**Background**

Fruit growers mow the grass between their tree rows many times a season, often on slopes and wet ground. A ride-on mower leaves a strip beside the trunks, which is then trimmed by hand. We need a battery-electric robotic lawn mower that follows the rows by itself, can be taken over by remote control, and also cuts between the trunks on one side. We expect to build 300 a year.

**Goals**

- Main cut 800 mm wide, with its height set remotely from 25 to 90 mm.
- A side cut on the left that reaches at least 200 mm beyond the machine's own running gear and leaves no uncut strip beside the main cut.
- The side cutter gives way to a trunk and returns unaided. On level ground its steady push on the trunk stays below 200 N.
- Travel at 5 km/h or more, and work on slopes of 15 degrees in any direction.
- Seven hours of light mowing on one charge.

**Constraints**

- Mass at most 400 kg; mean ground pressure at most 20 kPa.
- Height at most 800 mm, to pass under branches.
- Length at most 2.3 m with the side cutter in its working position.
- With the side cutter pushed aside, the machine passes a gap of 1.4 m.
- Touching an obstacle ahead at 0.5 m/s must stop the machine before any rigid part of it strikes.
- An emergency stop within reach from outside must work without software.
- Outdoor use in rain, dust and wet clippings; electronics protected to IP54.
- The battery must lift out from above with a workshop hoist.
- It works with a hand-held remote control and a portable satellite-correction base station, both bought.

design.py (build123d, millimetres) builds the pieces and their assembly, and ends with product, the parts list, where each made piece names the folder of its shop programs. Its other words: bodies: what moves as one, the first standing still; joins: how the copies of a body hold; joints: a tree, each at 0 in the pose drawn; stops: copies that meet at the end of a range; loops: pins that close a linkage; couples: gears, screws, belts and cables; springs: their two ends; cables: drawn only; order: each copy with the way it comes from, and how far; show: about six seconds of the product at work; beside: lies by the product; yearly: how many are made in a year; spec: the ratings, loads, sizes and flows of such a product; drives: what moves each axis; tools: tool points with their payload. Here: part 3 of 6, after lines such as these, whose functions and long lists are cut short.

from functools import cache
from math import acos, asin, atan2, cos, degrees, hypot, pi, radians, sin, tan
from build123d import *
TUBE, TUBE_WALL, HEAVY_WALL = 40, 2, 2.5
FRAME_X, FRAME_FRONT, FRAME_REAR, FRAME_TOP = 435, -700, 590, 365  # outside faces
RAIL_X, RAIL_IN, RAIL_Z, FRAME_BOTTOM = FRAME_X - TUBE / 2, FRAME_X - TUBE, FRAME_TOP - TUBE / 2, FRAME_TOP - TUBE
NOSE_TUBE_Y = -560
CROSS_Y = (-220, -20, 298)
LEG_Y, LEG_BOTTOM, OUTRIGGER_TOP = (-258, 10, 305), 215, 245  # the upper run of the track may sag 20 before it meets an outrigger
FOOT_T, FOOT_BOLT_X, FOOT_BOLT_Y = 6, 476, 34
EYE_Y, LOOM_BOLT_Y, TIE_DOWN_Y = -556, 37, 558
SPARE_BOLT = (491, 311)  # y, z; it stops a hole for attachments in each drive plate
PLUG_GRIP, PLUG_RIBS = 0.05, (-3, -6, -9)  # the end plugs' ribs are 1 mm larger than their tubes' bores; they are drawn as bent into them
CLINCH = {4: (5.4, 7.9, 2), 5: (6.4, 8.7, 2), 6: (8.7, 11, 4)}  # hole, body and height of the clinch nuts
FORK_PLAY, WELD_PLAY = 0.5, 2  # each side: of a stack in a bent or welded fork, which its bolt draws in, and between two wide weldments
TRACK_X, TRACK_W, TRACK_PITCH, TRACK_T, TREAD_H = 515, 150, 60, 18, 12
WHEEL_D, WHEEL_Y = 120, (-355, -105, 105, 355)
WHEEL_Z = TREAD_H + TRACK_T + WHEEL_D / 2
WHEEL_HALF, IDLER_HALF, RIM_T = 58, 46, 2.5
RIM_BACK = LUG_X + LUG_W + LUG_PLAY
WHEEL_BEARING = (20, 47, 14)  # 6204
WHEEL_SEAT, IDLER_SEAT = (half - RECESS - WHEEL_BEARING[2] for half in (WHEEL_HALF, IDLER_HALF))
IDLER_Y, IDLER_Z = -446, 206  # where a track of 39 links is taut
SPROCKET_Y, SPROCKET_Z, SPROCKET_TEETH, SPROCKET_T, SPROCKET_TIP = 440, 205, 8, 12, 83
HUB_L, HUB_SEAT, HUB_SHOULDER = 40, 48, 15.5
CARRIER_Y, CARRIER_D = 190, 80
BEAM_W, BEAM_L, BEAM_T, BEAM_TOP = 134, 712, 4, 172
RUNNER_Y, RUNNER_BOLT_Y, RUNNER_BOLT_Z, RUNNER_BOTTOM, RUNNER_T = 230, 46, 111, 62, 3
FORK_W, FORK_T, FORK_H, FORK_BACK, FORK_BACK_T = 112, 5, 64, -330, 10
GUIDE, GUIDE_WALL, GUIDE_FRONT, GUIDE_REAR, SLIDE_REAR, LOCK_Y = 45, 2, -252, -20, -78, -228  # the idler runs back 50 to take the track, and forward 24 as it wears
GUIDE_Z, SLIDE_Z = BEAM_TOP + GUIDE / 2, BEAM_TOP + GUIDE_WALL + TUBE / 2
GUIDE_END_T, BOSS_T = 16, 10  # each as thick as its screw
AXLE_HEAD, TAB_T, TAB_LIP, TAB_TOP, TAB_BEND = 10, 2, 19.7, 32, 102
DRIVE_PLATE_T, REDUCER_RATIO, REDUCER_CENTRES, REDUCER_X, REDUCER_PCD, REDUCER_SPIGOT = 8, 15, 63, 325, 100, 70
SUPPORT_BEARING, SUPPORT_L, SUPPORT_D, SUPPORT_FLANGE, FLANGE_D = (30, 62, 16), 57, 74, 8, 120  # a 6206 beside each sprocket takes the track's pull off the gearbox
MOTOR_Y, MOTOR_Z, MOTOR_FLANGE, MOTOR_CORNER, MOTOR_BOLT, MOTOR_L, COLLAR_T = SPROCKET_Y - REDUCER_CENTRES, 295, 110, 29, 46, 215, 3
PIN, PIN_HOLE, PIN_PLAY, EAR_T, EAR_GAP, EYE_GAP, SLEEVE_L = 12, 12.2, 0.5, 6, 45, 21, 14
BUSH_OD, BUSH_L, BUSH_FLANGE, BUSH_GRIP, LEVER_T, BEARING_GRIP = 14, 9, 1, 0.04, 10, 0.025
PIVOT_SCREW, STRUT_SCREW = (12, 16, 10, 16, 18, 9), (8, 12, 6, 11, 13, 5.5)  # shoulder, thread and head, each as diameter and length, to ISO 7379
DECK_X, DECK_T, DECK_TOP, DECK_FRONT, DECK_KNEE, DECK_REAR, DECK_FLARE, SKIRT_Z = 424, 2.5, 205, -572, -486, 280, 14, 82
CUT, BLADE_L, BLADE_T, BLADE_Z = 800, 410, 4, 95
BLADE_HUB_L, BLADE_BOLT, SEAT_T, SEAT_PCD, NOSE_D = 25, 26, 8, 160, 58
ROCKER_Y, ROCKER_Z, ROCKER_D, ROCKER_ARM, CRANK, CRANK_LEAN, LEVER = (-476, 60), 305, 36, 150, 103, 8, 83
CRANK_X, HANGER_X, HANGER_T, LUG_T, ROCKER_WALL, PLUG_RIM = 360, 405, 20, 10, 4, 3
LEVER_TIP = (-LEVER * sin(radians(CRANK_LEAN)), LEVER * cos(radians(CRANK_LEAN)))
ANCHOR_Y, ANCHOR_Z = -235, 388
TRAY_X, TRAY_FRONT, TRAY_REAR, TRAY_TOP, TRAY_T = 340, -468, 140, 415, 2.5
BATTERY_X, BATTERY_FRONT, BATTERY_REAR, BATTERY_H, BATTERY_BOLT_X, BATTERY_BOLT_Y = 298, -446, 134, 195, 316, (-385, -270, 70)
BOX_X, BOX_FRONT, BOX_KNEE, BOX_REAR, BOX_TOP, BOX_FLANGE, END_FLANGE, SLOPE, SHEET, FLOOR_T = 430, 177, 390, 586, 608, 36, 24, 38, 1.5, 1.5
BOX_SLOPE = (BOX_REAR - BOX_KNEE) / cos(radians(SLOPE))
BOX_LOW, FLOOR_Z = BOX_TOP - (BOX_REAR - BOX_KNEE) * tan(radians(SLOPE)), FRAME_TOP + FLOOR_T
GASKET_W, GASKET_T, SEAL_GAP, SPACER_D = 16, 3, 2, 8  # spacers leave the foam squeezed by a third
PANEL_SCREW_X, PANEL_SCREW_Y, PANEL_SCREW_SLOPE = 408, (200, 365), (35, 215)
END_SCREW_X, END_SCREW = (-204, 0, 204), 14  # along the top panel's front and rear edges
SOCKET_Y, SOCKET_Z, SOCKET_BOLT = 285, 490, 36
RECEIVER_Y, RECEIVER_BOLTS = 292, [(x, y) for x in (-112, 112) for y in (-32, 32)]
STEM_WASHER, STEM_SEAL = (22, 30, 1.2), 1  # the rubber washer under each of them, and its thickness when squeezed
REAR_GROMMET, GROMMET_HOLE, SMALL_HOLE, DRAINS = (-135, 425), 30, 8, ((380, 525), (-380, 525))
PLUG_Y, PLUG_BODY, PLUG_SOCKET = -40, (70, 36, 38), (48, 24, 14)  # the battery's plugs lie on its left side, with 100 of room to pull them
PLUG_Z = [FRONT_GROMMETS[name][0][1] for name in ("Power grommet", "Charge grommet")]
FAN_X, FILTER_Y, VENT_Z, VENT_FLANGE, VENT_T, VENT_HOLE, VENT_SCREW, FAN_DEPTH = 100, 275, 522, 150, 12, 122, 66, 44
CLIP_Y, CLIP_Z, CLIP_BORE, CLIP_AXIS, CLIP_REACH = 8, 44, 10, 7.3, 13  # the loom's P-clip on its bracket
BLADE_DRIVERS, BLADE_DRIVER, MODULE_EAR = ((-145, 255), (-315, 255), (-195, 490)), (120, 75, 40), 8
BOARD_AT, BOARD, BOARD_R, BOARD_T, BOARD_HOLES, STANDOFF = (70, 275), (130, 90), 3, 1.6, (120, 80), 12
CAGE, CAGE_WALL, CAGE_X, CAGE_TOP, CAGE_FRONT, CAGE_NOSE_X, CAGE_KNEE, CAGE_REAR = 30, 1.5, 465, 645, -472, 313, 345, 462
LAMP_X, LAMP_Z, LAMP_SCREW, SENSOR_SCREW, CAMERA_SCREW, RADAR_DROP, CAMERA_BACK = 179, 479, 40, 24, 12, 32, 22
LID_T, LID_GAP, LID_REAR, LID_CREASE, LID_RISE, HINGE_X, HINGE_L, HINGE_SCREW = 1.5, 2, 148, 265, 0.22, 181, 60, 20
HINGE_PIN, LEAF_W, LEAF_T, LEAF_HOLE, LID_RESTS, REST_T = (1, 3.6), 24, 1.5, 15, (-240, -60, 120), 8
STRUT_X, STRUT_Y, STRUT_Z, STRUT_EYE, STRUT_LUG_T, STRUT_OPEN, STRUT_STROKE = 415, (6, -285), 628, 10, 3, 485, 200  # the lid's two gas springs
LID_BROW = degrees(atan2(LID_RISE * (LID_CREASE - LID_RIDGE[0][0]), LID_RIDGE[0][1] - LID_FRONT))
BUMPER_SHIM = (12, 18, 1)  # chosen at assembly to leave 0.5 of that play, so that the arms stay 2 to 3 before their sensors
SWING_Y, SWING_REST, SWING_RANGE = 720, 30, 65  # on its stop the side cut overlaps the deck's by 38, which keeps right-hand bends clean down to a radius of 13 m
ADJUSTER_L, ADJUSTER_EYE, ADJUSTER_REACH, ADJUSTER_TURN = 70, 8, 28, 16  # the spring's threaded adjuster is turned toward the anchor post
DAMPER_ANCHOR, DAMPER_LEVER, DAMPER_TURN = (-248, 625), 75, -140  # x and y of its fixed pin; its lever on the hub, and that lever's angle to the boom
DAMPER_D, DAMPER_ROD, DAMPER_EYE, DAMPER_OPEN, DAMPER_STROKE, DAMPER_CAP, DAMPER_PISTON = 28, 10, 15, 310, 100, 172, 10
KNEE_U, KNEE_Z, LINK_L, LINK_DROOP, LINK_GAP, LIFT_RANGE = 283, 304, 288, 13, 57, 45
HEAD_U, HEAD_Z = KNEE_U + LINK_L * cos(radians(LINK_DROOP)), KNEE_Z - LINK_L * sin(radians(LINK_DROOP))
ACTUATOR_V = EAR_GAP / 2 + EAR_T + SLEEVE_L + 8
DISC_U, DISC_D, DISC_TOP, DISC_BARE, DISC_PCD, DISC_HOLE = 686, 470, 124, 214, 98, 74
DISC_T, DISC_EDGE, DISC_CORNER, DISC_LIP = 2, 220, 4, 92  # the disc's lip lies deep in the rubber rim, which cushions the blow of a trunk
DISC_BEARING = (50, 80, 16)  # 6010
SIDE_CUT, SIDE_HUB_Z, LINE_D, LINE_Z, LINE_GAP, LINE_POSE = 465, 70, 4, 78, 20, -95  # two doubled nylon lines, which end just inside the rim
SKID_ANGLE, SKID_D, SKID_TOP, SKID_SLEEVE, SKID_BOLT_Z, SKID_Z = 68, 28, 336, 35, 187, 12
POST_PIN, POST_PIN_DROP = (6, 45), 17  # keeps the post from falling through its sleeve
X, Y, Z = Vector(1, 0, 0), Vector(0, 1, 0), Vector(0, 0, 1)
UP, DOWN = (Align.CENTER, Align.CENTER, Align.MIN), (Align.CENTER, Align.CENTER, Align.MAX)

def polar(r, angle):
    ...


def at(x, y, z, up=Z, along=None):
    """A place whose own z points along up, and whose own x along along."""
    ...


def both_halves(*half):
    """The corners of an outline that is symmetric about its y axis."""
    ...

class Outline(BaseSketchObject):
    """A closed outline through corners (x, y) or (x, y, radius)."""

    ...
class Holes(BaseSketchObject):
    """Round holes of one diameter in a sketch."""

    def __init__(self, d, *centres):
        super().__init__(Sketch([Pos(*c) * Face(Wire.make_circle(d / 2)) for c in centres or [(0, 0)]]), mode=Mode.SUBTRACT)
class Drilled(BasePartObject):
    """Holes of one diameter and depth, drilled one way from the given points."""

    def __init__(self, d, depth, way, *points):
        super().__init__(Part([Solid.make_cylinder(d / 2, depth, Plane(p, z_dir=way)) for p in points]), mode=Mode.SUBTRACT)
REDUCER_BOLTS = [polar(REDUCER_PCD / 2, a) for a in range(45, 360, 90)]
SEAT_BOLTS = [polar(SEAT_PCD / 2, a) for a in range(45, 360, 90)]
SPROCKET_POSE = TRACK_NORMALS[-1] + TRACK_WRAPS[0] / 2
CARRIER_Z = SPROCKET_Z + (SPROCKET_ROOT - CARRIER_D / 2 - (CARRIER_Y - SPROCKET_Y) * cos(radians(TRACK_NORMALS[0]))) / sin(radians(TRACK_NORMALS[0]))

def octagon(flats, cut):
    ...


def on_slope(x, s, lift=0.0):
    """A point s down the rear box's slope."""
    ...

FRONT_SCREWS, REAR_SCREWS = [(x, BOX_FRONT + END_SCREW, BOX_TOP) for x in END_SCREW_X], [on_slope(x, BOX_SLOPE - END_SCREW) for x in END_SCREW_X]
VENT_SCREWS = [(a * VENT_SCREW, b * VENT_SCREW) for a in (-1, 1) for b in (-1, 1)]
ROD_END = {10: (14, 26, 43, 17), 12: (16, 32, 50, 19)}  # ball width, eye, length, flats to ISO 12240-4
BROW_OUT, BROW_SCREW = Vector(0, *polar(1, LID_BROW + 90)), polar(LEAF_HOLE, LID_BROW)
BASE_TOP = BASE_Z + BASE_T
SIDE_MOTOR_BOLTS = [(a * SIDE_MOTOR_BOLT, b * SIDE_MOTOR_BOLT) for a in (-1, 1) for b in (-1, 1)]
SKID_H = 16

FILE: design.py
def make_skid_post():
    foot = SKID_Z + SKID_H
    with BuildPart() as post:
        Cylinder(SKID_D / 2, SKID_TOP - foot, align=UP)
        Cylinder(SKID_D / 2 - 2, SKID_TOP - foot, align=UP, mode=Mode.SUBTRACT)
        Drilled(8.5, SKID_D, Y, *[(0, -SKID_D / 2, SKID_BOLT_Z - foot + dz) for dz in (-20, 0, 20, 40)])
        Drilled(POST_PIN[0], SKID_D, Y, (0, -SKID_D / 2, SKID_TOP - foot - POST_PIN_DROP))
    return post.part


def make_skid():
    with BuildPart() as skid:
        with BuildSketch(Plane.XZ):
            Outline((0, 0), (14, 0), (26, 4), (34, 11), (34, SKID_H), (11.8, SKID_H), (11.8, SKID_H + 5), (10.8, SKID_H + 6), (0, SKID_H + 6))
        revolve(axis=Axis.Z)
    return skid.part


def make_control_board():
    with BuildPart() as board:
        with BuildSketch():
            RectangleRounded(*BOARD, BOARD_R)
            with GridLocations(*BOARD_HOLES, 2, 2):
                Holes(3.2)
        extrude(amount=BOARD_T)
    return board.part


# ---------------------------------------------------------------- Standard parts

HEXAGON = {5: (8, 3.5, 4.7), 6: (10, 4, 5.2), 8: (13, 5.3, 6.8), 10: (16, 6.4, 8.4), 12: (18, 7.5, 10.8), 16: (24, 10, 14.8), 20: (30, 12.5, 18), 22: (27, 0, 6)}  # flats, head, nut
BUTTON = {3: (5.7, 1.65, 2), 4: (7.6, 2.2, 2.5), 5: (9.5, 2.75, 3), 6: (10.5, 3.3, 4), 8: (14, 4.4, 5)}  # head, height, key


def turned(*profile):
    with BuildPart() as part:
        with BuildSketch(Plane.XZ):
            Outline(*profile)
        revolve(axis=Axis.Z)
    return part.part


def ring(bore, d, z0, z1):
    return turned((bore / 2, z0), (d / 2, z0), (d / 2, z1), (bore / 2, z1))


def shank(m, length):
    return (0, -length), (0.44 * m, -length), (m / 2, 0.06 * m - length), (m / 2, 0)


@cache
def hex_bolt(m, length):
    with BuildPart() as bolt:
        with BuildSketch():
            RegularPolygon(HEXAGON[m][0] / 2, 6, major_radius=False)
        extrude(amount=HEXAGON[m][1])
        add(turned(*shank(m, length), (0, 0)))
    return bolt.part


@cache
def socket_screw(m, length, button=True):
    d, h, key = BUTTON[m] if button else (1.5 * m + 1, m, m - 2)
    with BuildPart() as screw:
        with BuildSketch(Plane.XZ):
            Outline(*shank(m, length), (d / 2, 0), *([(d / 2, 0.2 * h), (0.38 * d, 0.72 * h), (0.24 * d, h)] if button else [(d / 2, h)]), (0, h))
        revolve(axis=Axis.Z)
        with BuildSketch(Plane.XY.offset(h)):
            RegularPolygon(key / 2, 6, major_radius=False)
        extrude(amount=-0.6 * h, mode=Mode.SUBTRACT)
    return screw.part


@cache
def nut(m, kind="plain"):
    flats, _, h = HEXAGON[m]
    with BuildPart() as part:
        with BuildSketch():
            RegularPolygon(flats / 2, 6, major_radius=False)
        extrude(amount=m / 2 if kind == "thin" else h)
        if kind == "lock":
            Cylinder(0.44 * flats, h + 0.3 * m, align=UP)
        Hole(m / 2)
    return part.part


def bearing_ring(size, outer):
    bore, d, width = size
    gap = bore + 0.32 * (d - bore)
    return ring(gap + 0.2, d, 0, width) if outer else ring(bore, gap, 0, width)


def make_bush():
    r, end = (BUSH_OD + BUSH_GRIP) / 2, BUSH_FLANGE - BUSH_L
    return turned((6.03, BUSH_FLANGE), (10, BUSH_FLANGE), (10, 0), (r, 0), (r, end + 0.6), (r - 0.3, end), (6.03, end))


def shoulder_screw(d, length, m, thread, head, h):
    with BuildPart() as screw:  # its origin is the shoulder's end
        with BuildSketch(Plane.XZ):
            Outline(*shank(m, thread), (d / 2 - 0.02, 0), (d / 2 - 0.02, length), (head / 2, length), (head / 2, length + h), (0, length + h))
        revolve(axis=Axis.Z)
        with BuildSketch(Plane.XY.offset(length + h)):
            RegularPolygon(d / 4, 6, major_radius=False)
        extrude(amount=-0.6 * h, mode=Mode.SUBTRACT)
    return screw.part


def clip(groove, d, t, mouth):
    with BuildPart() as part:
        with BuildSketch():
            Circle(d / 2)
            Holes(groove)
            Outline((0, -mouth / 2), (groove / 2, -mouth / 2), (d, -mouth), (d, mouth), (groove / 2, mouth / 2), (0, mouth / 2), mode=Mode.SUBTRACT)
        extrude(amount=t)
    return part.part


def clinch_nut(m):
    hole, body, h = CLINCH[m]
    return turned((m / 2, -0.9), (hole / 2, -0.9), (hole / 2, 0), (body / 2, 0), (body / 2, h), (m / 2, h))


def make_bumper_shim():
    bore, d, t = BUMPER_SHIM
    return ring(bore + 0.1, d, 0, t)


def make_hinge_nut():
    return turned((2.8, 0), (3.52, 0), (3.52, -10.6), (3.1, -11), (2.5, -11), (2.5, -5), (2.8, -5))  # its small head sets flush; that, and the collar that setting folds up, are left out


def make_battery_nut():
    with BuildPart() as part:
        with BuildSketch():
            RegularPolygon(7, 6, major_radius=False)
            Holes(8)
        extrude(amount=6.5)
    return part.part


def make_loom_clip():
    with BuildPart() as part:  # its origin is the screw's hole; the loom runs along y
        with BuildSketch(Plane.XZ):
            Outline((-CLIP_REACH, 0), (6, 0), (6, 1.8), (-CLIP_REACH, 1.8))
            with Locations((-CLIP_REACH, CLIP_AXIS)):
                Circle(CLIP_AXIS - 0.1)
            Holes(CLIP_BORE, (-CLIP_REACH, CLIP_AXIS))
        extrude(amount=6, both=True)
        Drilled(5.3, 1.8, Z, (0, 0, 0))
    return part.part


def key(b, h, length):
    """DIN 6885 A, in its shaft's coordinates: along z, standing out toward +x."""
    with BuildPart() as part:
        with BuildSketch(Plane.YZ):
            SlotOverall(length, b, rotation=90)
        extrude(amount=h)
    return part.part


def rod_ball(m):
    with BuildPart() as ball:
        Sphere(0.95 * m)
        Cylinder(m, ROD_END[m][0], mode=Mode.INTERSECT)
        Hole(m / 2 + 0.01)
    return ball.part


def rod_end(m):
    ball, eye, length, flats = ROD_END[m]
    with BuildPart() as end:  # the bore lies along z, the shank along x
        Cylinder(eye / 2, ball - 3.5)
        with BuildSketch(Plane.YZ.offset(length)):
            RegularPolygon(flats / 2, 6, major_radius=False)
        extrude(amount=-6.5)
        with BuildSketch(Plane.YZ.offset(length)):
            Circle(flats / 2 - 2)
        extrude(amount=-length + eye / 2 - 2)
        Sphere(0.95 * m + 0.03, mode=Mode.SUBTRACT)
        Drilled(m, 21, -X, (length, 0, 0))
    return end.part


def make_eye_bolt():
    with BuildPart() as eye:  # the eye of DIN 580 M10 on a long shank
        with BuildSketch(Plane.XZ):
            Outline(*shank(10, 54), (12.5, 0), (12.5, 3.5), (3, 8), (0, 8))
        revolve(axis=Axis.Z)
        with Locations(at(0, 0, 23, Y)):
            Torus(17.5, 5)
    return eye.part


def make_spring_adjuster():
    with BuildPart() as bolt:  # its origin is the middle of the eye
        add(turned((0, 9), (5, 9), (5, ADJUSTER_L - 0.6), (4.4, ADJUSTER_L), (0, ADJUSTER_L)))
        with BuildSketch(Plane.YZ):
            Outline(*both_halves((8, -8, 7), (8, 6, 3), (4, 10)))
            Holes(ADJUSTER_EYE)
        extrude(amount=2, both=True)
    return bolt.part


@cache
def make_chain():
    wire, pitch, r = 5, 21, 6.5  # DIN 5685 A; its origin is where the first link bears
    side = (pitch + wire) / 2 - r
    with BuildPart() as link:
        with BuildLine(Plane.YZ):
            Line((-r, -side), (-r, side))
            ThreePointArc((-r, side), (0, side + r), (r, side))
            Line((r, side), (r, -side))
            ThreePointArc((r, -side), (0, -side - r), (-r, -side))
        with BuildSketch(Plane.XY.offset(-side)):
            with Locations((0, -r)):
                Circle(wire / 2)
        sweep()
    return Part([Location((0, 0, -pitch / 2 - k * (pitch - 0.02)), (0, 0, 90 * (k % 2))) * link.part.solid() for k in range(5)])


def make_post_pin():
    r, length = POST_PIN[0] / 2 + 0.02, POST_PIN[1]
    return turned((1.8, 0), (r - 0.4, 0), (r, 1.2), (r, length - 1.2), (r - 0.4, length), (1.8, length))  # as squeezed in its holes; its slot is left out


def make_tube_plug():
    bore = TUBE - 2 * TUBE_WALL
    with BuildPart() as plug:
        with BuildSketch():
            RectangleRounded(TUBE, TUBE, 3.5)
        extrude(amount=3)
        for side, z, length in ((bore - 1.5, 0, 12), *[(bore + PLUG_GRIP, z, 0.6) for z in PLUG_RIBS]):
            with BuildSketch(Plane.XY.offset(z)):
                RectangleRounded(side, side, 0.5)
                Rectangle(bore - 4.5, bore - 4.5, mode=Mode.SUBTRACT)
            extrude(amount=-length)
    return plug.part


def round_plug(d, bore, h):
    stem, rib = bore / 2 - 0.75, (bore + PLUG_GRIP) / 2
    ribs = [p for z in PLUG_RIBS for p in ((stem, z), (rib, z), (rib, z - 0.6), (stem, z - 0.6))]
    return turned((0, h), (d / 2, h, 2), (d / 2, 0), (stem, 0), *ribs, (stem, -12), (stem - 1.5, -12), (stem - 1.5, 0), (0, 0))


def sealing_grommet(ways, hole=GROMMET_HOLE, lip=3.5):
    r = hole * 16 / 30
    with BuildPart() as part:  # sold blind, and punched for its cables; at its free size, which the hole squeezes
        add(turned((0, lip), (r + lip * 0.8, lip, lip / 2), (r + lip * 0.8, 0), (r, 0), (r, -SHEET), (r + 1, -SHEET), (r + 1, -SHEET - 1), (r - lip / 2, -SHEET - lip), (0, -SHEET - lip)))
        for d, x, y in ways:
            Drilled(d, SHEET + 2 * lip, -Z, (x, y, lip))
    return part.part


def make_camera_grommet():
    return sealing_grommet([(4, 0, 0)], SMALL_HOLE, 2)


def make_drain_valve():
    with BuildPart() as valve:  # the slit in its membrane is left out
        add(sealing_grommet([], SMALL_HOLE, 2))
        Drilled(5, SHEET + 3.5, Z, (0, 0, -SHEET - 2))
    return valve.part


SLOPE_OUT = Vector(0, *polar(1, 90 - SLOPE))
PANEL_HOLES = [at(s * PANEL_SCREW_X, y, BOX_TOP) for y in PANEL_SCREW_Y for s in (1, -1)] + [at(*on_slope(s * PANEL_SCREW_X, d), SLOPE_OUT) for d in PANEL_SCREW_SLOPE for s in (1, -1)]
PANEL_HOLES += [at(*p) for p in FRONT_SCREWS] + [at(*p, SLOPE_OUT) for p in REAR_SCREWS]


def make_panel_gasket():
    half, front, rear = GASKET_W / 2, BOX_FRONT + END_SCREW, BOX_SLOPE - END_SCREW
    with BuildPart() as tape:  # at its free thickness
        with BuildSketch(Plane.YZ):
            Outline((front - half, BOX_TOP), (BOX_KNEE, BOX_TOP), on_slope(0, rear + half)[1:], on_slope(0, rear + half, GASKET_T)[1:],
                    (BOX_KNEE + GASKET_T * tan(radians(SLOPE / 2)), BOX_TOP + GASKET_T, 4), (front - half, BOX_TOP + GASKET_T))
        extrude(amount=PANEL_SCREW_X + half, both=True)
        with BuildSketch(Plane.YZ):
            Outline((front + half, BOX_TOP - 10), on_slope(0, rear - half, -10)[1:], on_slope(0, rear - half, 10)[1:], (BOX_KNEE + 10, BOX_TOP + 10), (front + half, BOX_TOP + 10))
        extrude(amount=PANEL_SCREW_X - half, both=True, mode=Mode.SUBTRACT)
        with Locations(*PANEL_HOLES):
            Cylinder(SPACER_D / 2, 4 * GASKET_T, mode=Mode.SUBTRACT)
    return tape.part


KNUCKLE_R, KNUCKLE_HALF = 3.4, 10


def make_cage_leaf():
    with BuildPart() as leaf:  # both leaves have their origin on the top rear edge of the cage's front tube
        with BuildSketch(Plane.YZ):
            Outline((-LEAF_W, 0), (HINGE_PIN[0], 0), (HINGE_PIN[0], LEAF_T), (-LEAF_W, LEAF_T))
            with Locations(HINGE_PIN):
                Circle(KNUCKLE_R)
        extrude(amount=HINGE_L / 2, both=True)
        with BuildSketch(Plane.YZ):
            Outline((-5, -5), (8, -5), (8, 8), (-5, 8))
            Holes(3, HINGE_PIN)
        extrude(amount=KNUCKLE_HALF + 0.2, both=True, mode=Mode.SUBTRACT)
        Drilled(5.5, LEAF_T, Z, *[(k * HINGE_SCREW, -LEAF_HOLE, 0) for k in (-1, 1)])
    return leaf.part


def make_lid_leaf():
    low, (dy, dz) = -LID_T / BROW_OUT.Z, polar(LEAF_W, LID_BROW)
    back = low - LEAF_T / BROW_OUT.Z
    with BuildPart() as leaf:  # it is cranked, and lies under the lid
        with BuildSketch(Plane.YZ):
            Outline((LID_GAP, back), (LID_GAP + dy, back + dz), (LID_GAP + dy, low + dz), (LID_GAP, low))
        extrude(amount=HINGE_L / 2, both=True)
        with BuildSketch(Plane.YZ):
            Outline((0.2, back), (LID_GAP, back), (LID_GAP, low), (1.7, low), (1.7, 2), (0.2, 2))
            with Locations(HINGE_PIN):
                Circle(KNUCKLE_R)
            Holes(3.1, HINGE_PIN)
        extrude(amount=KNUCKLE_HALF, both=True)
        Drilled(5.5, LID_T + 2 * LEAF_T, -BROW_OUT, *[(k * HINGE_SCREW, LID_GAP + BROW_SCREW[0], BROW_SCREW[1]) for k in (-1, 1)])
    return leaf.part


LID_AXIS = Vector(0, CAGE_FRONT + CAGE + HINGE_PIN[0], CAGE_TOP + HINGE_PIN[1])
STRUT_PINS = [Vector(STRUT_X - STRUT_SCREW[1] / 2, y, STRUT_Z) for y in STRUT_Y]
STRUT_L, STRUT_CAP = STRUT_Y[0] - STRUT_Y[1], 250
FIXED_ARM, LID_ARM = (Vector(0, p.Y, p.Z) - LID_AXIS for p in STRUT_PINS)

LID_OPEN = degrees(acos((FIXED_ARM.length ** 2 + LID_ARM.length ** 2 - STRUT_OPEN ** 2) / (2 * FIXED_ARM.length * LID_ARM.length))) + FIXED_ARM.get_angle(LID_ARM)


def strut_part(eye, *profile, pin=STRUT_SCREW[0], width=STRUT_EYE):
    with BuildPart() as part:
        add(turned(*profile))
        with BuildSketch(Plane.YZ):
            with Locations((0, eye)):
                RectangleRounded(2 * pin, 2 * pin + 6, pin - 0.5)
            Holes(pin + 0.1, (0, eye))
        extrude(amount=width / 2, both=True)
    return part.part


def make_lid_strut():
    return strut_part(0, (0, 8), (4, 8), (4, 20), (9, 20, 2), (9, STRUT_CAP + 12, 2), (4.05, STRUT_CAP + 12), (4.05, STRUT_CAP), (8, STRUT_CAP), (8, 24), (0, 24))


def make_strut_rod():
    piston = STRUT_CAP - STRUT_OPEN + STRUT_L
    return strut_part(STRUT_L, (0, piston - 8), (7.95, piston - 8), (7.95, piston), (4, piston), (4, STRUT_L - 8), (0, STRUT_L - 8))


DAMPER_Z = FRAME_BOTTOM + PIVOT_SCREW[1] / 2
DAMPER_PINS = Vector(*DAMPER_ANCHOR, DAMPER_Z), Vector(*polar(DAMPER_LEVER, SWING_REST + DAMPER_TURN)) + (0, SWING_Y, DAMPER_Z)
DAMPER_L = (DAMPER_PINS[1] - DAMPER_PINS[0]).length


def make_swing_damper():
    r, rod, floor, end = DAMPER_D / 2, DAMPER_ROD / 2, DAMPER_CAP - DAMPER_STROKE - DAMPER_PISTON, DAMPER_CAP + 14
    return strut_part(0, (0, PIN), (rod, PIN), (rod, 24), (r, 24, 3), (r, end, 3), (rod + 0.05, end), (rod + 0.05, DAMPER_CAP), (r - 1.5, DAMPER_CAP), (r - 1.5, floor), (0, floor), pin=PIN, width=DAMPER_EYE)


def make_damper_rod():
    r, rod, piston = DAMPER_D / 2 - 1.55, DAMPER_ROD / 2, DAMPER_CAP - DAMPER_OPEN + DAMPER_L
    return strut_part(DAMPER_L, (0, piston - DAMPER_PISTON), (r, piston - DAMPER_PISTON), (r, piston), (rod, piston), (rod, DAMPER_L - PIN), (0, DAMPER_L - PIN), pin=PIN, width=DAMPER_EYE)


def make_thumb_screw():
    with BuildPart() as screw:
        with BuildSketch(Plane.XZ):
            Outline(*shank(5, 12), (6, 0), (6, 6), (11, 7), (11, 16, 2), (0, 16))
        revolve(axis=Axis.Z)
        with Locations((0, 0, 12)), PolarLocations(12.5, 6):
            Cylinder(3, 12, mode=Mode.SUBTRACT)
    return screw.part


# ---------------------------------------------------------------- Bought drives

REDUCER_FACE, REDUCER_FLANGE_T = FRAME_X - DRIVE_PLATE_T, 14
REDUCER_HALF, REDUCER_H, WORM_WHEEL_R, JOURNAL = 51, 72, REDUCER_CENTRES - 14.3, 15.005  # the journal is 30 k5
HUB_X = TRACK_X - SPROCKET_T / 2 - HUB_SHOULDER
WORM_PLANE, WORM_TOP = REDUCER_X - REDUCER_FACE, MOTOR_Z - SPROCKET_Z
MOTOR_BOLTS = [(a * MOTOR_BOLT, b * MOTOR_BOLT) for a in (-1, 1) for b in (-1, 1)]


def make_left_reducer():
    worm = Plane((-REDUCER_CENTRES, 0, WORM_PLANE), x_dir=X, z_dir=Y)
    with BuildPart() as case:  # size 63 with an output flange; z is the output shaft, y the worm
        with BuildSketch(Plane.XY.offset(WORM_PLANE)):
            Outline((-102, -REDUCER_H, 12), (REDUCER_H, -REDUCER_H, 14), (REDUCER_H, REDUCER_H, 14), (-102, REDUCER_H, 12))
        extrude(amount=REDUCER_HALF, both=True)
        with Locations((-15, 0, WORM_PLANE - REDUCER_HALF)), GridLocations(0, 16, 1, 8):
            Box(140, 8, 10, mode=Mode.SUBTRACT)  # cooling ribs
        with BuildSketch(Plane.XZ):
            Outline((0, WORM_PLANE), (40, WORM_PLANE), (40, -REDUCER_FLANGE_T), (FLANGE_D / 2, -REDUCER_FLANGE_T), (FLANGE_D / 2, 0), (REDUCER_SPIGOT / 2, 0), (REDUCER_SPIGOT / 2, 4), (REDUCER_SPIGOT / 2 - 1, 5), (0, 5))
        revolve(axis=Axis.Z)
        with BuildSketch(worm):
            Circle(34)
        extrude(amount=WORM_TOP)
        with BuildSketch(worm.offset(WORM_TOP)):
            RectangleRounded(MOTOR_FLANGE, MOTOR_FLANGE, 6)
            Holes(8, *MOTOR_BOLTS)
        extrude(amount=-14)
        Drilled(10, REDUCER_FLANGE_T, -Z, *[(*p, 0) for p in REDUCER_BOLTS])
        Drilled(30.1, 36 - WORM_PLANE, -Z, (0, 0, 5))
        Drilled(2 * WORM_WHEEL_R + 4.6, 26, Z, (0, 0, WORM_PLANE - 13))
        Drilled(28.1, WORM_TOP + 46, -Y, (-REDUCER_CENTRES, WORM_TOP, WORM_PLANE))
        Drilled(34.2, 10.4, -Y, (-REDUCER_CENTRES, WORM_TOP - 19.8, WORM_PLANE))
        Drilled(60.1, 4, -Y, (-REDUCER_CENTRES, WORM_TOP, WORM_PLANE))
    return case.part


def make_right_reducer():
    with BuildPart() as case:
        add(make_left_reducer().mirror(Plane.XZ))
    return case.part


SPROCKET_KEY_Z = HUB_X - REDUCER_FACE + HUB_L / 2


def make_reducer_output():
    seat, tip = HUB_X - REDUCER_FACE, HUB_X - REDUCER_FACE + HUB_L - 1
    with BuildPart() as shaft:
        with BuildSketch(Plane.XZ):
            Outline((0, WORM_PLANE - 30.8), (15, WORM_PLANE - 30.8), (15, WORM_PLANE - 12.8), (WORM_WHEEL_R, WORM_PLANE - 12.8), (WORM_WHEEL_R, WORM_PLANE + 12.8), (JOURNAL, WORM_PLANE + 12.8),
                    (JOURNAL, seat - 0.5), (14.5, seat), (12.49, seat), (12.49, tip - 0.6), (11.9, tip), (0, tip))
        revolve(axis=Axis.Z)
        with Locations((8.5, 0, SPROCKET_KEY_Z)):
            add(key(8, 7, 32), mode=Mode.SUBTRACT)
        Drilled(10, 26, -Z, (0, 0, tip))
    return shaft.part


def make_reducer_worm():
    with BuildPart() as worm:  # its origin is the motor's face
        add(turned((0, -WORM_TOP - 45.8), (14, -WORM_TOP - 45.8), (14, -30), (17, -30), (17, -20), (14, -20), (14, -5), (9.51, -5), (9.51, -42), (0, -42)))
        with Locations((0, 0, -42)):
            Box(12.3, 6, 40, align=(Align.MIN, Align.CENTER, Align.MIN), mode=Mode.SUBTRACT)
    return worm.part


def finned_body(flats, cut, z0, z1):
    """A motor's extruded housing: a square with cut corners and cooling grooves."""
    with BuildPart() as body:
        with BuildSketch(Plane.XY.offset(z0)):
            Outline(*octagon(flats, cut))
            with PolarLocations(flats / 2, 4), GridLocations(0, 9, 1, 5):
                Rectangle(8, 4, mode=Mode.SUBTRACT)
        extrude(amount=z1 - z0)
    return body.part


STATOR_L = 150


def make_travel_motor():
    with BuildPart() as motor:
        with BuildSketch():
            RectangleRounded(MOTOR_FLANGE, MOTOR_FLANGE, 6)
            Holes(9, *MOTOR_BOLTS)
        extrude(amount=12)
        Cylinder(30, 3.5, align=DOWN)
        with BuildSketch():
            Outline(*octagon(MOTOR_FLANGE, MOTOR_CORNER))
        extrude(amount=STATOR_L)
        Drilled(19.1, STATOR_L + 4, Z, (0, 0, -4))
        Drilled(57, STATOR_L - 44, Z, (0, 0, 22))
    return motor.part


def make_travel_brake():
    return ring(19.1, 100, STATOR_L, STATOR_L + 40)


def make_travel_encoder():
    return turned((9.55, STATOR_L + 40), (42, STATOR_L + 40), (42, MOTOR_L, 6), (0, MOTOR_L), (0, MOTOR_L - 8), (9.55, MOTOR_L - 8))


def make_travel_rotor():
    with BuildPart() as rotor:
        add(turned((0, -40), (9, -40), (9.5, -39.5), (9.5, 22.2), (28, 22.2), (28, STATOR_L - 22.2), (9.5, STATOR_L - 22.2), (9.5, MOTOR_L - 9), (0, MOTOR_L - 9)))
        with Locations((6, 0, -24)):
            add(key(6, 6, 20), mode=Mode.SUBTRACT)
    return rotor.part


BLADE_MOTOR_Z, BLADE_MOTOR_H, SIDE_MOTOR_H = DECK_TOP + SEAT_T, 102, 132
DECK_REACH, SIDE_REACH = BLADE_MOTOR_Z - BLADE_Z - BLADE_T - BLADE_HUB_L, BASE_TOP - SIDE_HUB_Z - BLADE_HUB_L  # from the flange down to the hub's shoulder


def make_blade_motor():
    with BuildPart() as motor:
        with BuildSketch():
            RectangleRounded(136, 136, 12)
            Holes(9, *SEAT_BOLTS)
        extrude(amount=10)
        add(finned_body(132, 36, 10, BLADE_MOTOR_H - 18))
        add(turned((0, 1 - DECK_REACH), (NOSE_D / 2, 1 - DECK_REACH, 3), (NOSE_D / 2, 5), (60, 5), (60, BLADE_MOTOR_H, 8), (0, BLADE_MOTOR_H)))
        Drilled(25.1, DECK_REACH + BLADE_MOTOR_H - 12, Z, (0, 0, -DECK_REACH))
        Drilled(71, BLADE_MOTOR_H - 40, Z, (0, 0, 14))
    return motor.part


def blade_rotor(reach, height):
    tip = 1 - reach - BLADE_HUB_L
    with BuildPart() as rotor:
        add(turned((0, tip), (9.4, tip), (9.99, tip + 0.6), (9.99, -reach), (12.5, -reach), (12.5, 14.2), (35, 14.2), (35, height - 26.2), (12.5, height - 26.2), (12.5, height - 13), (0, height - 13)))
        with Locations((6.5, 0, -reach - 12)):
            add(key(6, 6, 20), mode=Mode.SUBTRACT)
        Drilled(10, 26, Z, (0, 0, tip))
    return rotor.part


def make_blade_rotor():
    return blade_rotor(DECK_REACH, BLADE_MOTOR_H)


def make_side_rotor():
    return blade_rotor(SIDE_REACH, SIDE_MOTOR_H)


def make_side_motor():
    seat, r = DISC_TOP - DISC_T - BASE_TOP, DISC_BEARING[0] / 2
    groove = seat - DISC_BEARING[2]
    with BuildPart() as motor:
        with BuildSketch():
            RectangleRounded(126, 126, 12)
            Holes(9, *SIDE_MOTOR_BOLTS)
        extrude(amount=10)
        add(finned_body(124, 34, 10, 92))
        add(turned((0, 1 - SIDE_REACH), (r - 1, 1 - SIDE_REACH), (r, 2 - SIDE_REACH), (r, groove - 2.15), (r - 1.5, groove - 2.15), (r - 1.5, groove), (r, groove), (r, seat), (NOSE_D / 2, seat), (NOSE_D / 2, 5), (0, 5)))
        with BuildSketch(Plane.XY.offset(92)):
            RegularPolygon(63, 8, major_radius=False, rotation=22.5)
        extrude(amount=8)
        add(turned((0, 100), (62, 100), (62, 122, 2), (52, 122), (52, SIDE_MOTOR_H, 2), (0, SIDE_MOTOR_H)))
        with Locations((0, 0, 100)), PolarLocations(62, 4, 45):
            Cylinder(4.5, 16, align=UP)  # the end shield's screws
        with Locations(Rot(0, 0, 80) * Pos(58, 0, SIDE_MOTOR_H - 8)):
            Box(34, 30, 18)  # terminal box
        Drilled(25.1, SIDE_REACH + SIDE_MOTOR_H - 12, Z, (0, 0, -SIDE_REACH))
        Drilled(71, SIDE_MOTOR_H - 40, Z, (0, 0, 14))
    return motor.part


DECK_PINS = Vector(0, ANCHOR_Y, ANCHOR_Z), Vector(0, ROCKER_Y[0] + LEVER_TIP[0], ROCKER_Z + LEVER_TIP[1])
ARM_PINS = Vector(KNEE_U, ACTUATOR_V, KNEE_Z + LINK_GAP), Vector(HEAD_U, ACTUATOR_V, HEAD_Z)


def make_deck_actuator():
    with BuildPart() as case:  # z runs from the rear pin to the rod, x along the pins
        with BuildSketch(Plane.XY.offset(22)):
            with Locations((19, 0)):
                SlotCenterToCenter(38, 42)
        extrude(amount=30)
        with Locations((0, 0, 52), (38, 0, 52)):
            Cylinder(17, 62, align=UP)
        add(ring(20.2, 33, 114, 188))
        with BuildSketch(Plane.YZ):
            Outline((-12, -12, 11), (12, -12, 11), (12, 23), (-12, 23))
            Holes(PIN_HOLE - 0.1)
        extrude(amount=EYE_GAP / 2 - 0.5, both=True)
        Drilled(20.2, 70, Z, (0, 0, 56))
    return case.part


def actuator_rod(d, start, length, eye):
    with BuildPart() as rod:
        with Locations((0, 0, start)):
            Cylinder(d / 2, length - start - 8, align=UP)
        with BuildSketch(Plane.YZ):
            Outline((-12, length - 14, 2), (12, length - 14, 2), (12, length + 13, 11), (-12, length + 13, 11))
            Holes(PIN_HOLE - 0.1, (0, length))
        extrude(amount=eye / 2, both=True)
    return rod.part


def make_deck_actuator_rod():
    return actuator_rod(19.9, 104, (DECK_PINS[1] - DECK_PINS[0]).length, EYE_GAP - 1)


def make_arm_actuator():
    with BuildPart() as case:
        add(turned((0, 14), (17, 14, 3), (17, 104, 3), (10, 108), (10, 226), (7.05, 226), (7.05, 112), (0, 112)))
        with BuildSketch(Plane.YZ):
            Outline((-11, -11, 10), (11, -11, 10), (11, 15), (-11, 15))
            Holes(PIN_HOLE - 0.1)
        extrude(amount=8, both=True)
    return case.part


def make_arm_actuator_rod():
    return actuator_rod(14, 160, (ARM_PINS[1] - ARM_PINS[0]).length, 16)


# ---------------------------------------------------------------- Bought electrics


def make_battery():
    length, middle = BATTERY_REAR - BATTERY_FRONT, (BATTERY_FRONT + BATTERY_REAR) / 2
    with BuildPart() as pack:
        with BuildSketch():
            Outline(*both_halves((BATTERY_BOLT_X + 16, BATTERY_BOLT_Y[0] - 16, 6), (BATTERY_BOLT_X + 16, BATTERY_BOLT_Y[-1] + 16, 6)))
            Holes(9, *[(s * BATTERY_BOLT_X, y) for s in (-1, 1) for y in BATTERY_BOLT_Y])
        extrude(amount=4)
        with BuildSketch():
            with Locations((0, middle)):
                RectangleRounded(2 * BATTERY_X, length, 5)
        extrude(amount=BATTERY_H)
        for s in (-1, 1):  # lifting handles
            with BuildSketch(Plane.YZ.offset(s * BATTERY_X)):
                with Locations((middle, BATTERY_H - 30)):
                    RectangleRounded(130, 14, 4)
            extrude(amount=s * 34)
            with Locations((s * (BATTERY_X + 12), middle, BATTERY_H - 30)):
                Box(24, 106, 14, mode=Mode.SUBTRACT)
        with BuildSketch(Plane.YZ.offset(BATTERY_X)):  # keyed sockets: one for power, one for charge and data
            with Locations(*[(PLUG_Y, z - TRAY_TOP) for z in PLUG_Z]):
                SlotOverall(*PLUG_SOCKET[:2])
        extrude(amount=PLUG_SOCKET[2])
    return pack.part


def make_battery_plug():
    with BuildPart() as plug:  # an elbow whose cables leave along x; its seal grips the socket
        with BuildSketch():
            RectangleRounded(*PLUG_BODY[:2], 10)
        extrude(amount=PLUG_BODY[2])
        fillet(plug.edges().group_by(Axis.Z)[-1], 4)
        with BuildSketch():
            SlotOverall(*[size - PLUG_GRIP for size in PLUG_SOCKET[:2]])
        extrude(amount=PLUG_SOCKET[2], mode=Mode.SUBTRACT)
    return plug.part


def louvred_filter(depth):
    """A hood whose louvres shed rain (y is up), on a duct that holds the filter mat; the mat is left out."""
    with BuildPart() as hood:
        with BuildSketch():
            RectangleRounded(VENT_FLANGE, VENT_FLANGE, 6)
            Holes(4.5, *VENT_SCREWS)
        extrude(amount=VENT_T)
        add(ring(VENT_HOLE - 6, VENT_HOLE - 1, -depth, 0))
        with BuildSketch(Plane.YZ):
            with GridLocations(13, 0, 8, 1):
                Polygon((-1, 2), (9, 2), (1, VENT_T), (-9, VENT_T), align=None)
        extrude(amount=VENT_SCREW - 10, both=True, mode=Mode.SUBTRACT)
        with BuildSketch():
            RectangleRounded(VENT_HOLE - 6, VENT_HOLE - 6, 20)
        extrude(amount=2, mode=Mode.SUBTRACT)
    return hood.part


def make_outlet_filter():
    return louvred_filter(16)


def make_filter_fan():
    with BuildPart() as fan:  # the impeller is left out
        add(louvred_filter(FAN_DEPTH))
        with BuildSketch(Plane.XY.offset(-FAN_DEPTH)):
            Rectangle(VENT_HOLE - 4, 5)
            Rectangle(5, VENT_HOLE - 4)
        extrude(amount=4)
        with Locations((0, 0, -FAN_DEPTH)):
            Cylinder(24, 25, align=UP)
    return fan.part


def module(length, width, height, fins=0):
    """A sealed electronics unit with two fixing ears and a socket strip on top."""
    with BuildPart() as unit:
        with BuildSketch():
            RectangleRounded(length + 4 * MODULE_EAR, min(width, 40), 4)
            Holes(4.5, (length / 2 + MODULE_EAR, 0), (-length / 2 - MODULE_EAR, 0))
        extrude(amount=3)
        with BuildSketch():
            RectangleRounded(length, width, 3)
        extrude(amount=height)
        if fins:
            with Locations((0, width / 2, height)), GridLocations(length / (fins + 1), 0, fins, 1):
                Box(length / (fins + 1) / 2, width / 1.5, 20, mode=Mode.SUBTRACT)
        with Locations((0, 0, height)):
            Box(length - 14, min(width - 8, 24), 10, align=UP)
    return unit.part


def make_receiver_base():
    with BuildPart() as base:
        with BuildSketch():
            RectangleRounded(204, 184, 30)
            RectangleRounded(244, 90, 12)
            Holes(5.5, *RECEIVER_BOLTS)
        extrude(amount=4)
        with BuildSketch():
            RectangleRounded(204, 184, 30)
        extrude(amount=16)
    return base.part


RECEIVER_ROWS = ((16, 206, 186, 31), (38, 202, 182, 34), (58, 192, 172, 40), (72, 166, 146, 46), (81, 112, 96, 38), (84, 50, 42, 18))  # height, width, length, corner


def make_receiver_dome():
    with BuildPart() as dome:
        for z, width, length, r in RECEIVER_ROWS:
            with BuildSketch(Plane.XY.offset(z)):
                RectangleRounded(width, length, r)
        loft()
    return dome.part


def make_camera():
    with BuildPart() as camera:  # on its tilting bracket; it looks toward -y
        with BuildSketch(Plane.XZ):
            Outline(*both_halves((26, 0, 3), (26, 42), (23.5, 42), (23.5, 5)))
        extrude(amount=9, both=True)
        Drilled(4, 5, Z, (-CAMERA_SCREW, 0, 0), (CAMERA_SCREW, 0, 0))
        Drilled(13, 5, Z, (0, 0, 0))  # clears the cable's grommet
        with BuildSketch(Plane.XZ.offset(-14)):
            with Locations((0, 38)):
                RectangleRounded(47, 40, 5)
        extrude(amount=34)
        with Locations((0, -20, 56.5)):
            Box(38, 14, 3)  # sun shade
        with Locations(at(0, -20, 37, -Y)):
            Cylinder(11, 5, align=UP)
        with Locations(at(0, 0, 36, X)):
            Cylinder(7, 57)
        Drilled(13, 2, Y, (0, -25, 37))
    return camera.part


def make_radar():
    with BuildPart() as radar:
        with BuildSketch():
            RectangleRounded(72, 62, 5)
        extrude(amount=20)
        fillet(radar.edges().group_by(Axis.Z)[-1], 2)
        Drilled(4, 10, Z, (-SENSOR_SCREW, 0, 0), (SENSOR_SCREW, 0, 0))
    return radar.part


def make_lamp():
    with BuildPart() as lamp:
        with BuildSketch():
            RectangleRounded(118, 40, 16)
        extrude(amount=16)
        with BuildSketch(Plane.XY.offset(12)):
            RectangleRounded(106, 28, 12)
        extrude(amount=4, mode=Mode.SUBTRACT)
        Drilled(4, 10, Z, (-LAMP_SCREW, 0, 0), (LAMP_SCREW, 0, 0))
    return lamp.part


def make_lamp_lens():
    with BuildPart() as lens:
        with BuildSketch(Plane.XY.offset(12)):
            RectangleRounded(106, 28, 12)
        extrude(amount=7)
        fillet(lens.edges().group_by(Axis.Z)[-1], 2.5)
        with Locations((0, 0, 19)), GridLocations(15, 0, 6, 1):
            Cone(3, 6, 2, align=DOWN, mode=Mode.SUBTRACT)  # one reflector for each LED
    return lens.part


def make_charge_socket():
    with BuildPart() as socket:  # y is up; its flap stands open
        with BuildSketch():
            RectangleRounded(92, 92, 8)
            Holes(5.5, *[(a * SOCKET_BOLT, b * SOCKET_BOLT) for a in (-1, 1) for b in (-1, 1)])
        extrude(amount=6)
        add(turned((0, -34), (28, -34), (28, 3), (38, 3), (37, 24), (32, 24), (32, 8), (24, 8), (24, 20), (0, 20)))
        with Locations((0, 42, 6)):
            Box(34, 14, 22, align=UP)
        with BuildSketch(Plane.XZ.offset(-54)):
            with Locations((0, 62)):
                Circle(38)
            with Locations((0, 26)):
                Rectangle(26, 16)
        extrude(amount=9)
        Drilled(8, 10, -Z, *[(*polar(13, a), 20) for a in range(30, 360, 60)])
    return socket.part


def panel_stem(*head):
    """A device for a 22 mm panel hole: its M22 x 1.5 stem below, its head above."""
    return turned((0, -16), (11, -16), (11, 0), *head)


def make_stem_washer():
    bore, d, t = STEM_WASHER
    return ring(bore, d, 0, t)  # at its free thickness


def make_antenna():
    return panel_stem((27, 0), (27, 4), (22, 50, 5), (0, 50))


def make_stop_collar():
    return panel_stem((15, 0), (15, 11, 1), (0, 11))


def make_stop_head():
    return turned((0, 11), (14, 11), (14, 25), (20, 27), (20, 37, 6), (0, 39))


def make_gauge():
    return panel_stem((29, 0), (28, 7, 2), (21, 7), (21, 5), (0, 5))


def make_gauge_glass():
    return turned((0, 5), (21, 5), (21, 8, 2), (0, 9))


def make_isolator_collar():
    return panel_stem((21, 0), (21, 5), (0, 5))


def make_isolator_knob():
    with BuildPart() as knob:
        add(turned((0, 5), (21, 5), (20, 22, 3), (0, 22)))
        with BuildSketch(Plane.XZ):
            Outline((-19, 20), (19, 20), (17, 32, 4), (-17, 40, 4))
        extrude(amount=4.5, both=True)
    return knob.part


def contact_block(side, depth):
    with BuildPart() as block:
        with BuildSketch(Plane.XY.offset(-10)):
            RectangleRounded(side, side, 3)
        extrude(amount=-depth)
        Drilled(22, 6, -Z, (0, 0, -10))
    return block.part


def make_bumper_sensor():
    return turned((0, -LUG_T), (6, -LUG_T), (6, 0), (9, 0), (9, 4), (6, 4), (6, 20), (4, 22), (0, 22))  # M12 x 1, with its lock nut


# ---------------------------------------------------------------- Remote control and RTK unit

REMOTE_H, REMOTE_STICKS, REMOTE_SCREEN = 76, ((-84, -104), (-84, 124)), (50, 14, 168, 310)


def make_remote():
    with BuildPart() as case:
        with BuildSketch(Plane.YZ):
            Outline(*both_halves((120, 26, 12), (145, 0, 10), (192, 0, 14), (202, 52, 10), (176, REMOTE_H, 8)))
        extrude(amount=146, both=True)
        with BuildSketch():
            Outline((-146, -160, 20), (-108, -202, 30), (122, -202, 6), (146, -176, 10), (146, 176, 10), (122, 202, 6), (-108, 202, 30), (-146, 160, 20))
        extrude(amount=REMOTE_H, mode=Mode.INTERSECT)
        with Locations((-92, 0, 0), (104, 0, 0)), GridLocations(0, 400, 1, 2):
            Box(1.5, 40, 2 * REMOTE_H, mode=Mode.SUBTRACT)  # seams of the corner bumpers
        with Locations((*REMOTE_SCREEN[:2], REMOTE_H)):
            Box(*REMOTE_SCREEN[2:], 4, mode=Mode.SUBTRACT)
        for x, y in REMOTE_STICKS:
            with Locations((x, y, REMOTE_H)):
                add(turned((0, 0), (44, 0), (42, 3), (36, 3), (35, 1), (31, 1), (29, 7), (23, 7), (22, 4), (18, 4), (16, 11), (0, 11)))
            with Locations(at(-140, y - 2, 54, -X)):
                add(turned((0, 0), (12, 0), (12, 105), (10, 110), (9.5, 312, 8), (0, 312)))
        with Locations((-66, 22, REMOTE_H)), GridLocations(0, 44, 1, 3):
            Cylinder(10, 3, align=UP)
    return case.part


def make_remote_screen():
    with BuildPart() as screen:
        with Locations((*REMOTE_SCREEN[:2], REMOTE_H - 1)):
            Box(*REMOTE_SCREEN[2:], 2)
    return screen.part


def make_remote_stick():
    return turned((0, 0), (6, 0), (6, 8), (9, 9), (9, 22), (7, 24), (9, 26), (8, 38, 2), (0, 38))


RTK_H = 58


def make_rtk_unit():
    with BuildPart() as unit:  # z runs from its foot to the aerial
        with BuildSketch():
            RectangleRounded(86, 92, 24)
        extrude(amount=208)
        with BuildSketch(Plane.XY.offset(48)):
            Rectangle(100, 100)
            RectangleRounded(84, 90, 23, mode=Mode.SUBTRACT)
        extrude(amount=1.5, mode=Mode.SUBTRACT)  # the battery cap's seam
        with BuildSketch(Plane.XY.offset(208)):
            RectangleRounded(124, 2 * RTK_H, 20)
        extrude(amount=62)
        fillet(unit.edges().group_by(Axis.Z)[-1], 8)
        add(turned((0, 270), (50, 270), (42, 296), (42, 312), (40, 314), (39, 356, 8), (0, 356)))
        Drilled(62, 2, Z, (0, 0, 0))
        Drilled(8, 4, Z, *[(a * 30, b * 33, 0) for a in (-1, 1) for b in (-1, 1)])
    return unit.part


def make_rtk_foot():
    return ring(15.9, 62, -2, 2)  # 5/8-11 survey thread


# ---------------------------------------------------------------- Places

SIDES = (1, -1)  # left, right


def across(place, t):
    """A flat plate's place, and the place of its twin on the other side."""
    p, flip = Plane(place), lambda v: Vector(-v.X, v.Y, v.Z)
    return [place, at(*flip(p.origin + p.z_dir * t), -flip(p.z_dir), flip(p.x_dir))]


def plates(x, t, y, z):
    """Two upright plates, their inner faces x from the middle."""
    return across(at(x, y, z, X), t)


def outward(x, y, z, way=1):
    """Two places that point away from the middle, or toward it."""
    return [at(s * x, y, z, way * s * X) for s in SIDES]


def each(places, *offsets):
    return [place * offset for place in places for offset in offsets]


def rise(z):
    return Pos(0, 0, z)


def under(z):
    return at(0, 0, z, -Z)


def both_ends(z):
    return rise(z), under(-z)


def pattern(points, z, up=Z):
    return [at(*p, z, up) for p in points]


def clipped(pins, grip):
    return each(pins, rise(-grip - PIN_PLAY - 1.15))


AT = {}

# Frame
AT["Side rail"] = [at(s * RAIL_X, FRAME_FRONT + TUBE / 2, RAIL_Z, s * Z, Y) for s in SIDES]
AT["Front tube"] = [at(-RAIL_X, FRAME_FRONT + TUBE / 2, RAIL_Z)]
AT["Rear tube"] = [at(RAIL_X, FRAME_REAR - TUBE / 2, RAIL_Z, Z, -X)]
AT["Nose tube"] = [at(-RAIL_IN, NOSE_TUBE_Y, RAIL_Z)]
AT["Cross tube"] = [at(-RAIL_IN, y, RAIL_Z) for y in CROSS_Y]
AT["Leg"] = [at(s * RAIL_X, y, LEG_BOTTOM, X, Z) for y in LEG_Y for s in SIDES]
AT["Outrigger"] = [at(s * (FRAME_X + TUBE / 2), y, BEAM_TOP + FOOT_T, X, Z) for y in LEG_Y for s in SIDES]
AT["Tube plug"] = [at(s * (FRAME_X + TUBE / 2), y, OUTRIGGER_TOP) for y in LEG_Y for s in SIDES]
AT["Beam foot"] = [at(s * FRAME_X, y, BEAM_TOP, Z, s * X) for y in LEG_Y for s in SIDES]
AT["Drive plate"] = plates(REDUCER_FACE, DRIVE_PLATE_T, SPROCKET_Y, SPROCKET_Z)
AT["Plate bolt"] = outward(FRAME_X, *SPARE_BOLT)
AT["Plate nut"] = each(AT["Plate bolt"], under(-DRIVE_PLATE_T))
AT["Tie down"] = plates(FRAME_X, 10, TIE_DOWN_Y, FRAME_TOP - 33)
AT["Rocker hanger"] = [p for y in ROCKER_Y for p in plates(HANGER_X, HANGER_T, y, ROCKER_Z)]
AT["Actuator lug"] = plates(EYE_GAP / 2, EAR_T, ANCHOR_Y, ANCHOR_Z)
AT["Battery tray"] = [rise(TRAY_TOP)]
AT["Loom bracket"] = plates(RAIL_IN - 3, 3, CROSS_Y[0], RAIL_Z)
AT["Loom bolt"] = [p for k in SIDES for p in outward(FRAME_X, CROSS_Y[0] + k * LOOM_BOLT_Y, RAIL_Z)]
AT["Loom nut"] = each(AT["Loom bolt"], under(-TUBE - 3))
AT["Loom clip"] = [at(s * (RAIL_IN - 3), CROSS_Y[0] + CLIP_Y, RAIL_Z + CLIP_Z, -s * X, Z) for s in SIDES]
AT["Clip screw"] = each(AT["Loom clip"], rise(1.8))
AT["Clip nut"] = each(AT["Loom clip"], under(-3))
AT["Eye bolt"] = [at(s * RAIL_X, EYE_Y, FRAME_TOP, Z, (1, 1, 0)) for s in SIDES]
AT["Eye nut"] = each(AT["Eye bolt"], under(-TUBE))

# Track units
TRACKS = [Pos(s * TRACK_X, 0, 0) for s in SIDES]
WHEELS = [at(s * TRACK_X, y, WHEEL_Z, s * X, s * Y) for s in SIDES for y in WHEEL_Y]
IDLERS = [at(s * TRACK_X, IDLER_Y, IDLER_Z, s * X, s * Y) for s in SIDES]
CARRIERS = outward(TRACK_X, CARRIER_Y, CARRIER_Z)
AT["Track"] = each(TRACKS, at(0, 0, 0, X))
AT["Track beam"] = each(TRACKS, rise(BEAM_TOP))
AT["Foot bolt"] = each(AT["Beam foot"], *pattern([(FOOT_BOLT_X - FRAME_X, k * FOOT_BOLT_Y) for k in SIDES], FOOT_T))
AT["Foot nut"] = each(AT["Foot bolt"], under(-FOOT_T - BEAM_T))
AT["Track runner"] = each(TRACKS, *pattern([(0, k * RUNNER_Y) for k in SIDES], RUNNER_BOTTOM))
AT["Runner bolt"] = each(AT["Track runner"], *[p for k in SIDES for p in outward(BEAM_W / 2, k * RUNNER_BOLT_Y, RUNNER_BOLT_Z - RUNNER_BOTTOM)])
AT["Runner nut"] = each(AT["Runner bolt"], under(-BEAM_T - FORK_PLAY - RUNNER_T))
AT["Wheel hub"], AT["Idler hub"] = WHEELS, IDLERS
AT["Wheel rim"] = each(WHEELS, *both_ends(RIM_BACK + RIM_T))
AT["Idler rim"] = each(IDLERS, *both_ends(RIM_BACK + RIM_T))
AT["Wheel inner ring"] = AT["Wheel outer ring"] = each(WHEELS, *both_ends(WHEEL_SEAT)) + each(IDLERS, *both_ends(IDLER_SEAT))
AT["Wheel spacer"] = each(WHEELS, rise(-WHEEL_SEAT))
AT["Idler spacer"] = each(IDLERS, rise(-IDLER_SEAT))
AT["Spacer ring"] = WHEELS + IDLERS
AT["Axle collar"] = each(AT["Wheel inner ring"], rise(WHEEL_BEARING[2]))
AT["Wheel axle"] = each(WHEELS, rise(BEAM_W / 2 + TAB_T))
AT["Idler axle"] = each(IDLERS, rise(FORK_W / 2 + TAB_T))
AT["Lock tab"] = each(AT["Wheel axle"] + AT["Idler axle"], rise(-TAB_T))
AT["Axle boss"] = each(WHEELS, under(-BEAM_W / 2))
AT["Axle nut"] = each(IDLERS, under(-FORK_W / 2))
AT["Fork back"] = each(TRACKS, at(0, FORK_BACK, IDLER_Z, -Y))
AT["Fork cheek"] = each(TRACKS, *plates(FORK_W / 2 - FORK_T, FORK_T, IDLER_Y, IDLER_Z))
AT["Idler slide"] = each(TRACKS, at(0, FORK_BACK, SLIDE_Z, Z, Y))
AT["Slide pad"] = each(TRACKS, at(0, SLIDE_REAR, SLIDE_Z, Y))
AT["Slide guide"] = outward(TRACK_X, GUIDE_FRONT, GUIDE_Z)
AT["Guide end"] = each(TRACKS, at(0, GUIDE_REAR, GUIDE_Z, Y))
AT["Tension bolt"] = each(AT["Guide end"], rise(SLIDE_REAR + 6 + 100 - GUIDE_REAR))
AT["Tension nut"] = each(AT["Guide end"], rise(GUIDE_END_T))
AT["Lock boss"] = outward(TRACK_X + GUIDE / 2, LOCK_Y, GUIDE_Z)
AT["Lock bolt"] = outward(TRACK_X + TUBE / 2 + 25, LOCK_Y, GUIDE_Z)
AT["Lock nut"] = each(AT["Lock boss"], rise(BOSS_T))
AT["Carrier arm"] = each(TRACKS, *plates(EAR_GAP / 2, EAR_T, CARRIER_Y, CARRIER_Z))
AT["Carrier roller"] = CARRIERS
AT["Carrier bush"] = each(CARRIERS, *both_ends(EAR_GAP / 2 - BUSH_FLANGE - PIN_PLAY))

# Travel drives
OUTPUTS = [at(s * REDUCER_FACE, SPROCKET_Y, SPROCKET_Z, s * X, (0, *polar(1, SPROCKET_POSE))) for s in SIDES]
AT["Left reducer"], AT["Right reducer"] = [[p] for p in outward(REDUCER_FACE, SPROCKET_Y, SPROCKET_Z)]
AT["Bearing housing"] = outward(FRAME_X, SPROCKET_Y, SPROCKET_Z)
AT["Support inner ring"] = AT["Support outer ring"] = each(AT["Bearing housing"], rise(SUPPORT_L - SUPPORT_BEARING[2]))
AT["Reducer bolt"] = each(AT["Bearing housing"], *pattern(REDUCER_BOLTS, SUPPORT_FLANGE))
AT["Reducer output"] = OUTPUTS
AT["Sprocket key"] = each(OUTPUTS, Pos(8.5, 0, SPROCKET_KEY_Z))
AT["Sprocket hub"] = each(OUTPUTS, rise(HUB_X - REDUCER_FACE))
AT["Sprocket"] = each(AT["Sprocket hub"], rise(HUB_SHOULDER))
AT["End washer"] = each(AT["Sprocket hub"], rise(HUB_L))
AT["Sprocket bolt"] = each(AT["End washer"], rise(4))
for name in ("Reducer worm", "Travel motor", "Travel brake", "Travel encoder", "Travel rotor"):
    AT[name] = [at(s * REDUCER_X, MOTOR_Y, MOTOR_Z) for s in SIDES]
AT["Motor collar"] = [at(s * REDUCER_X, MOTOR_Y, FLOOR_Z) for s in SIDES]
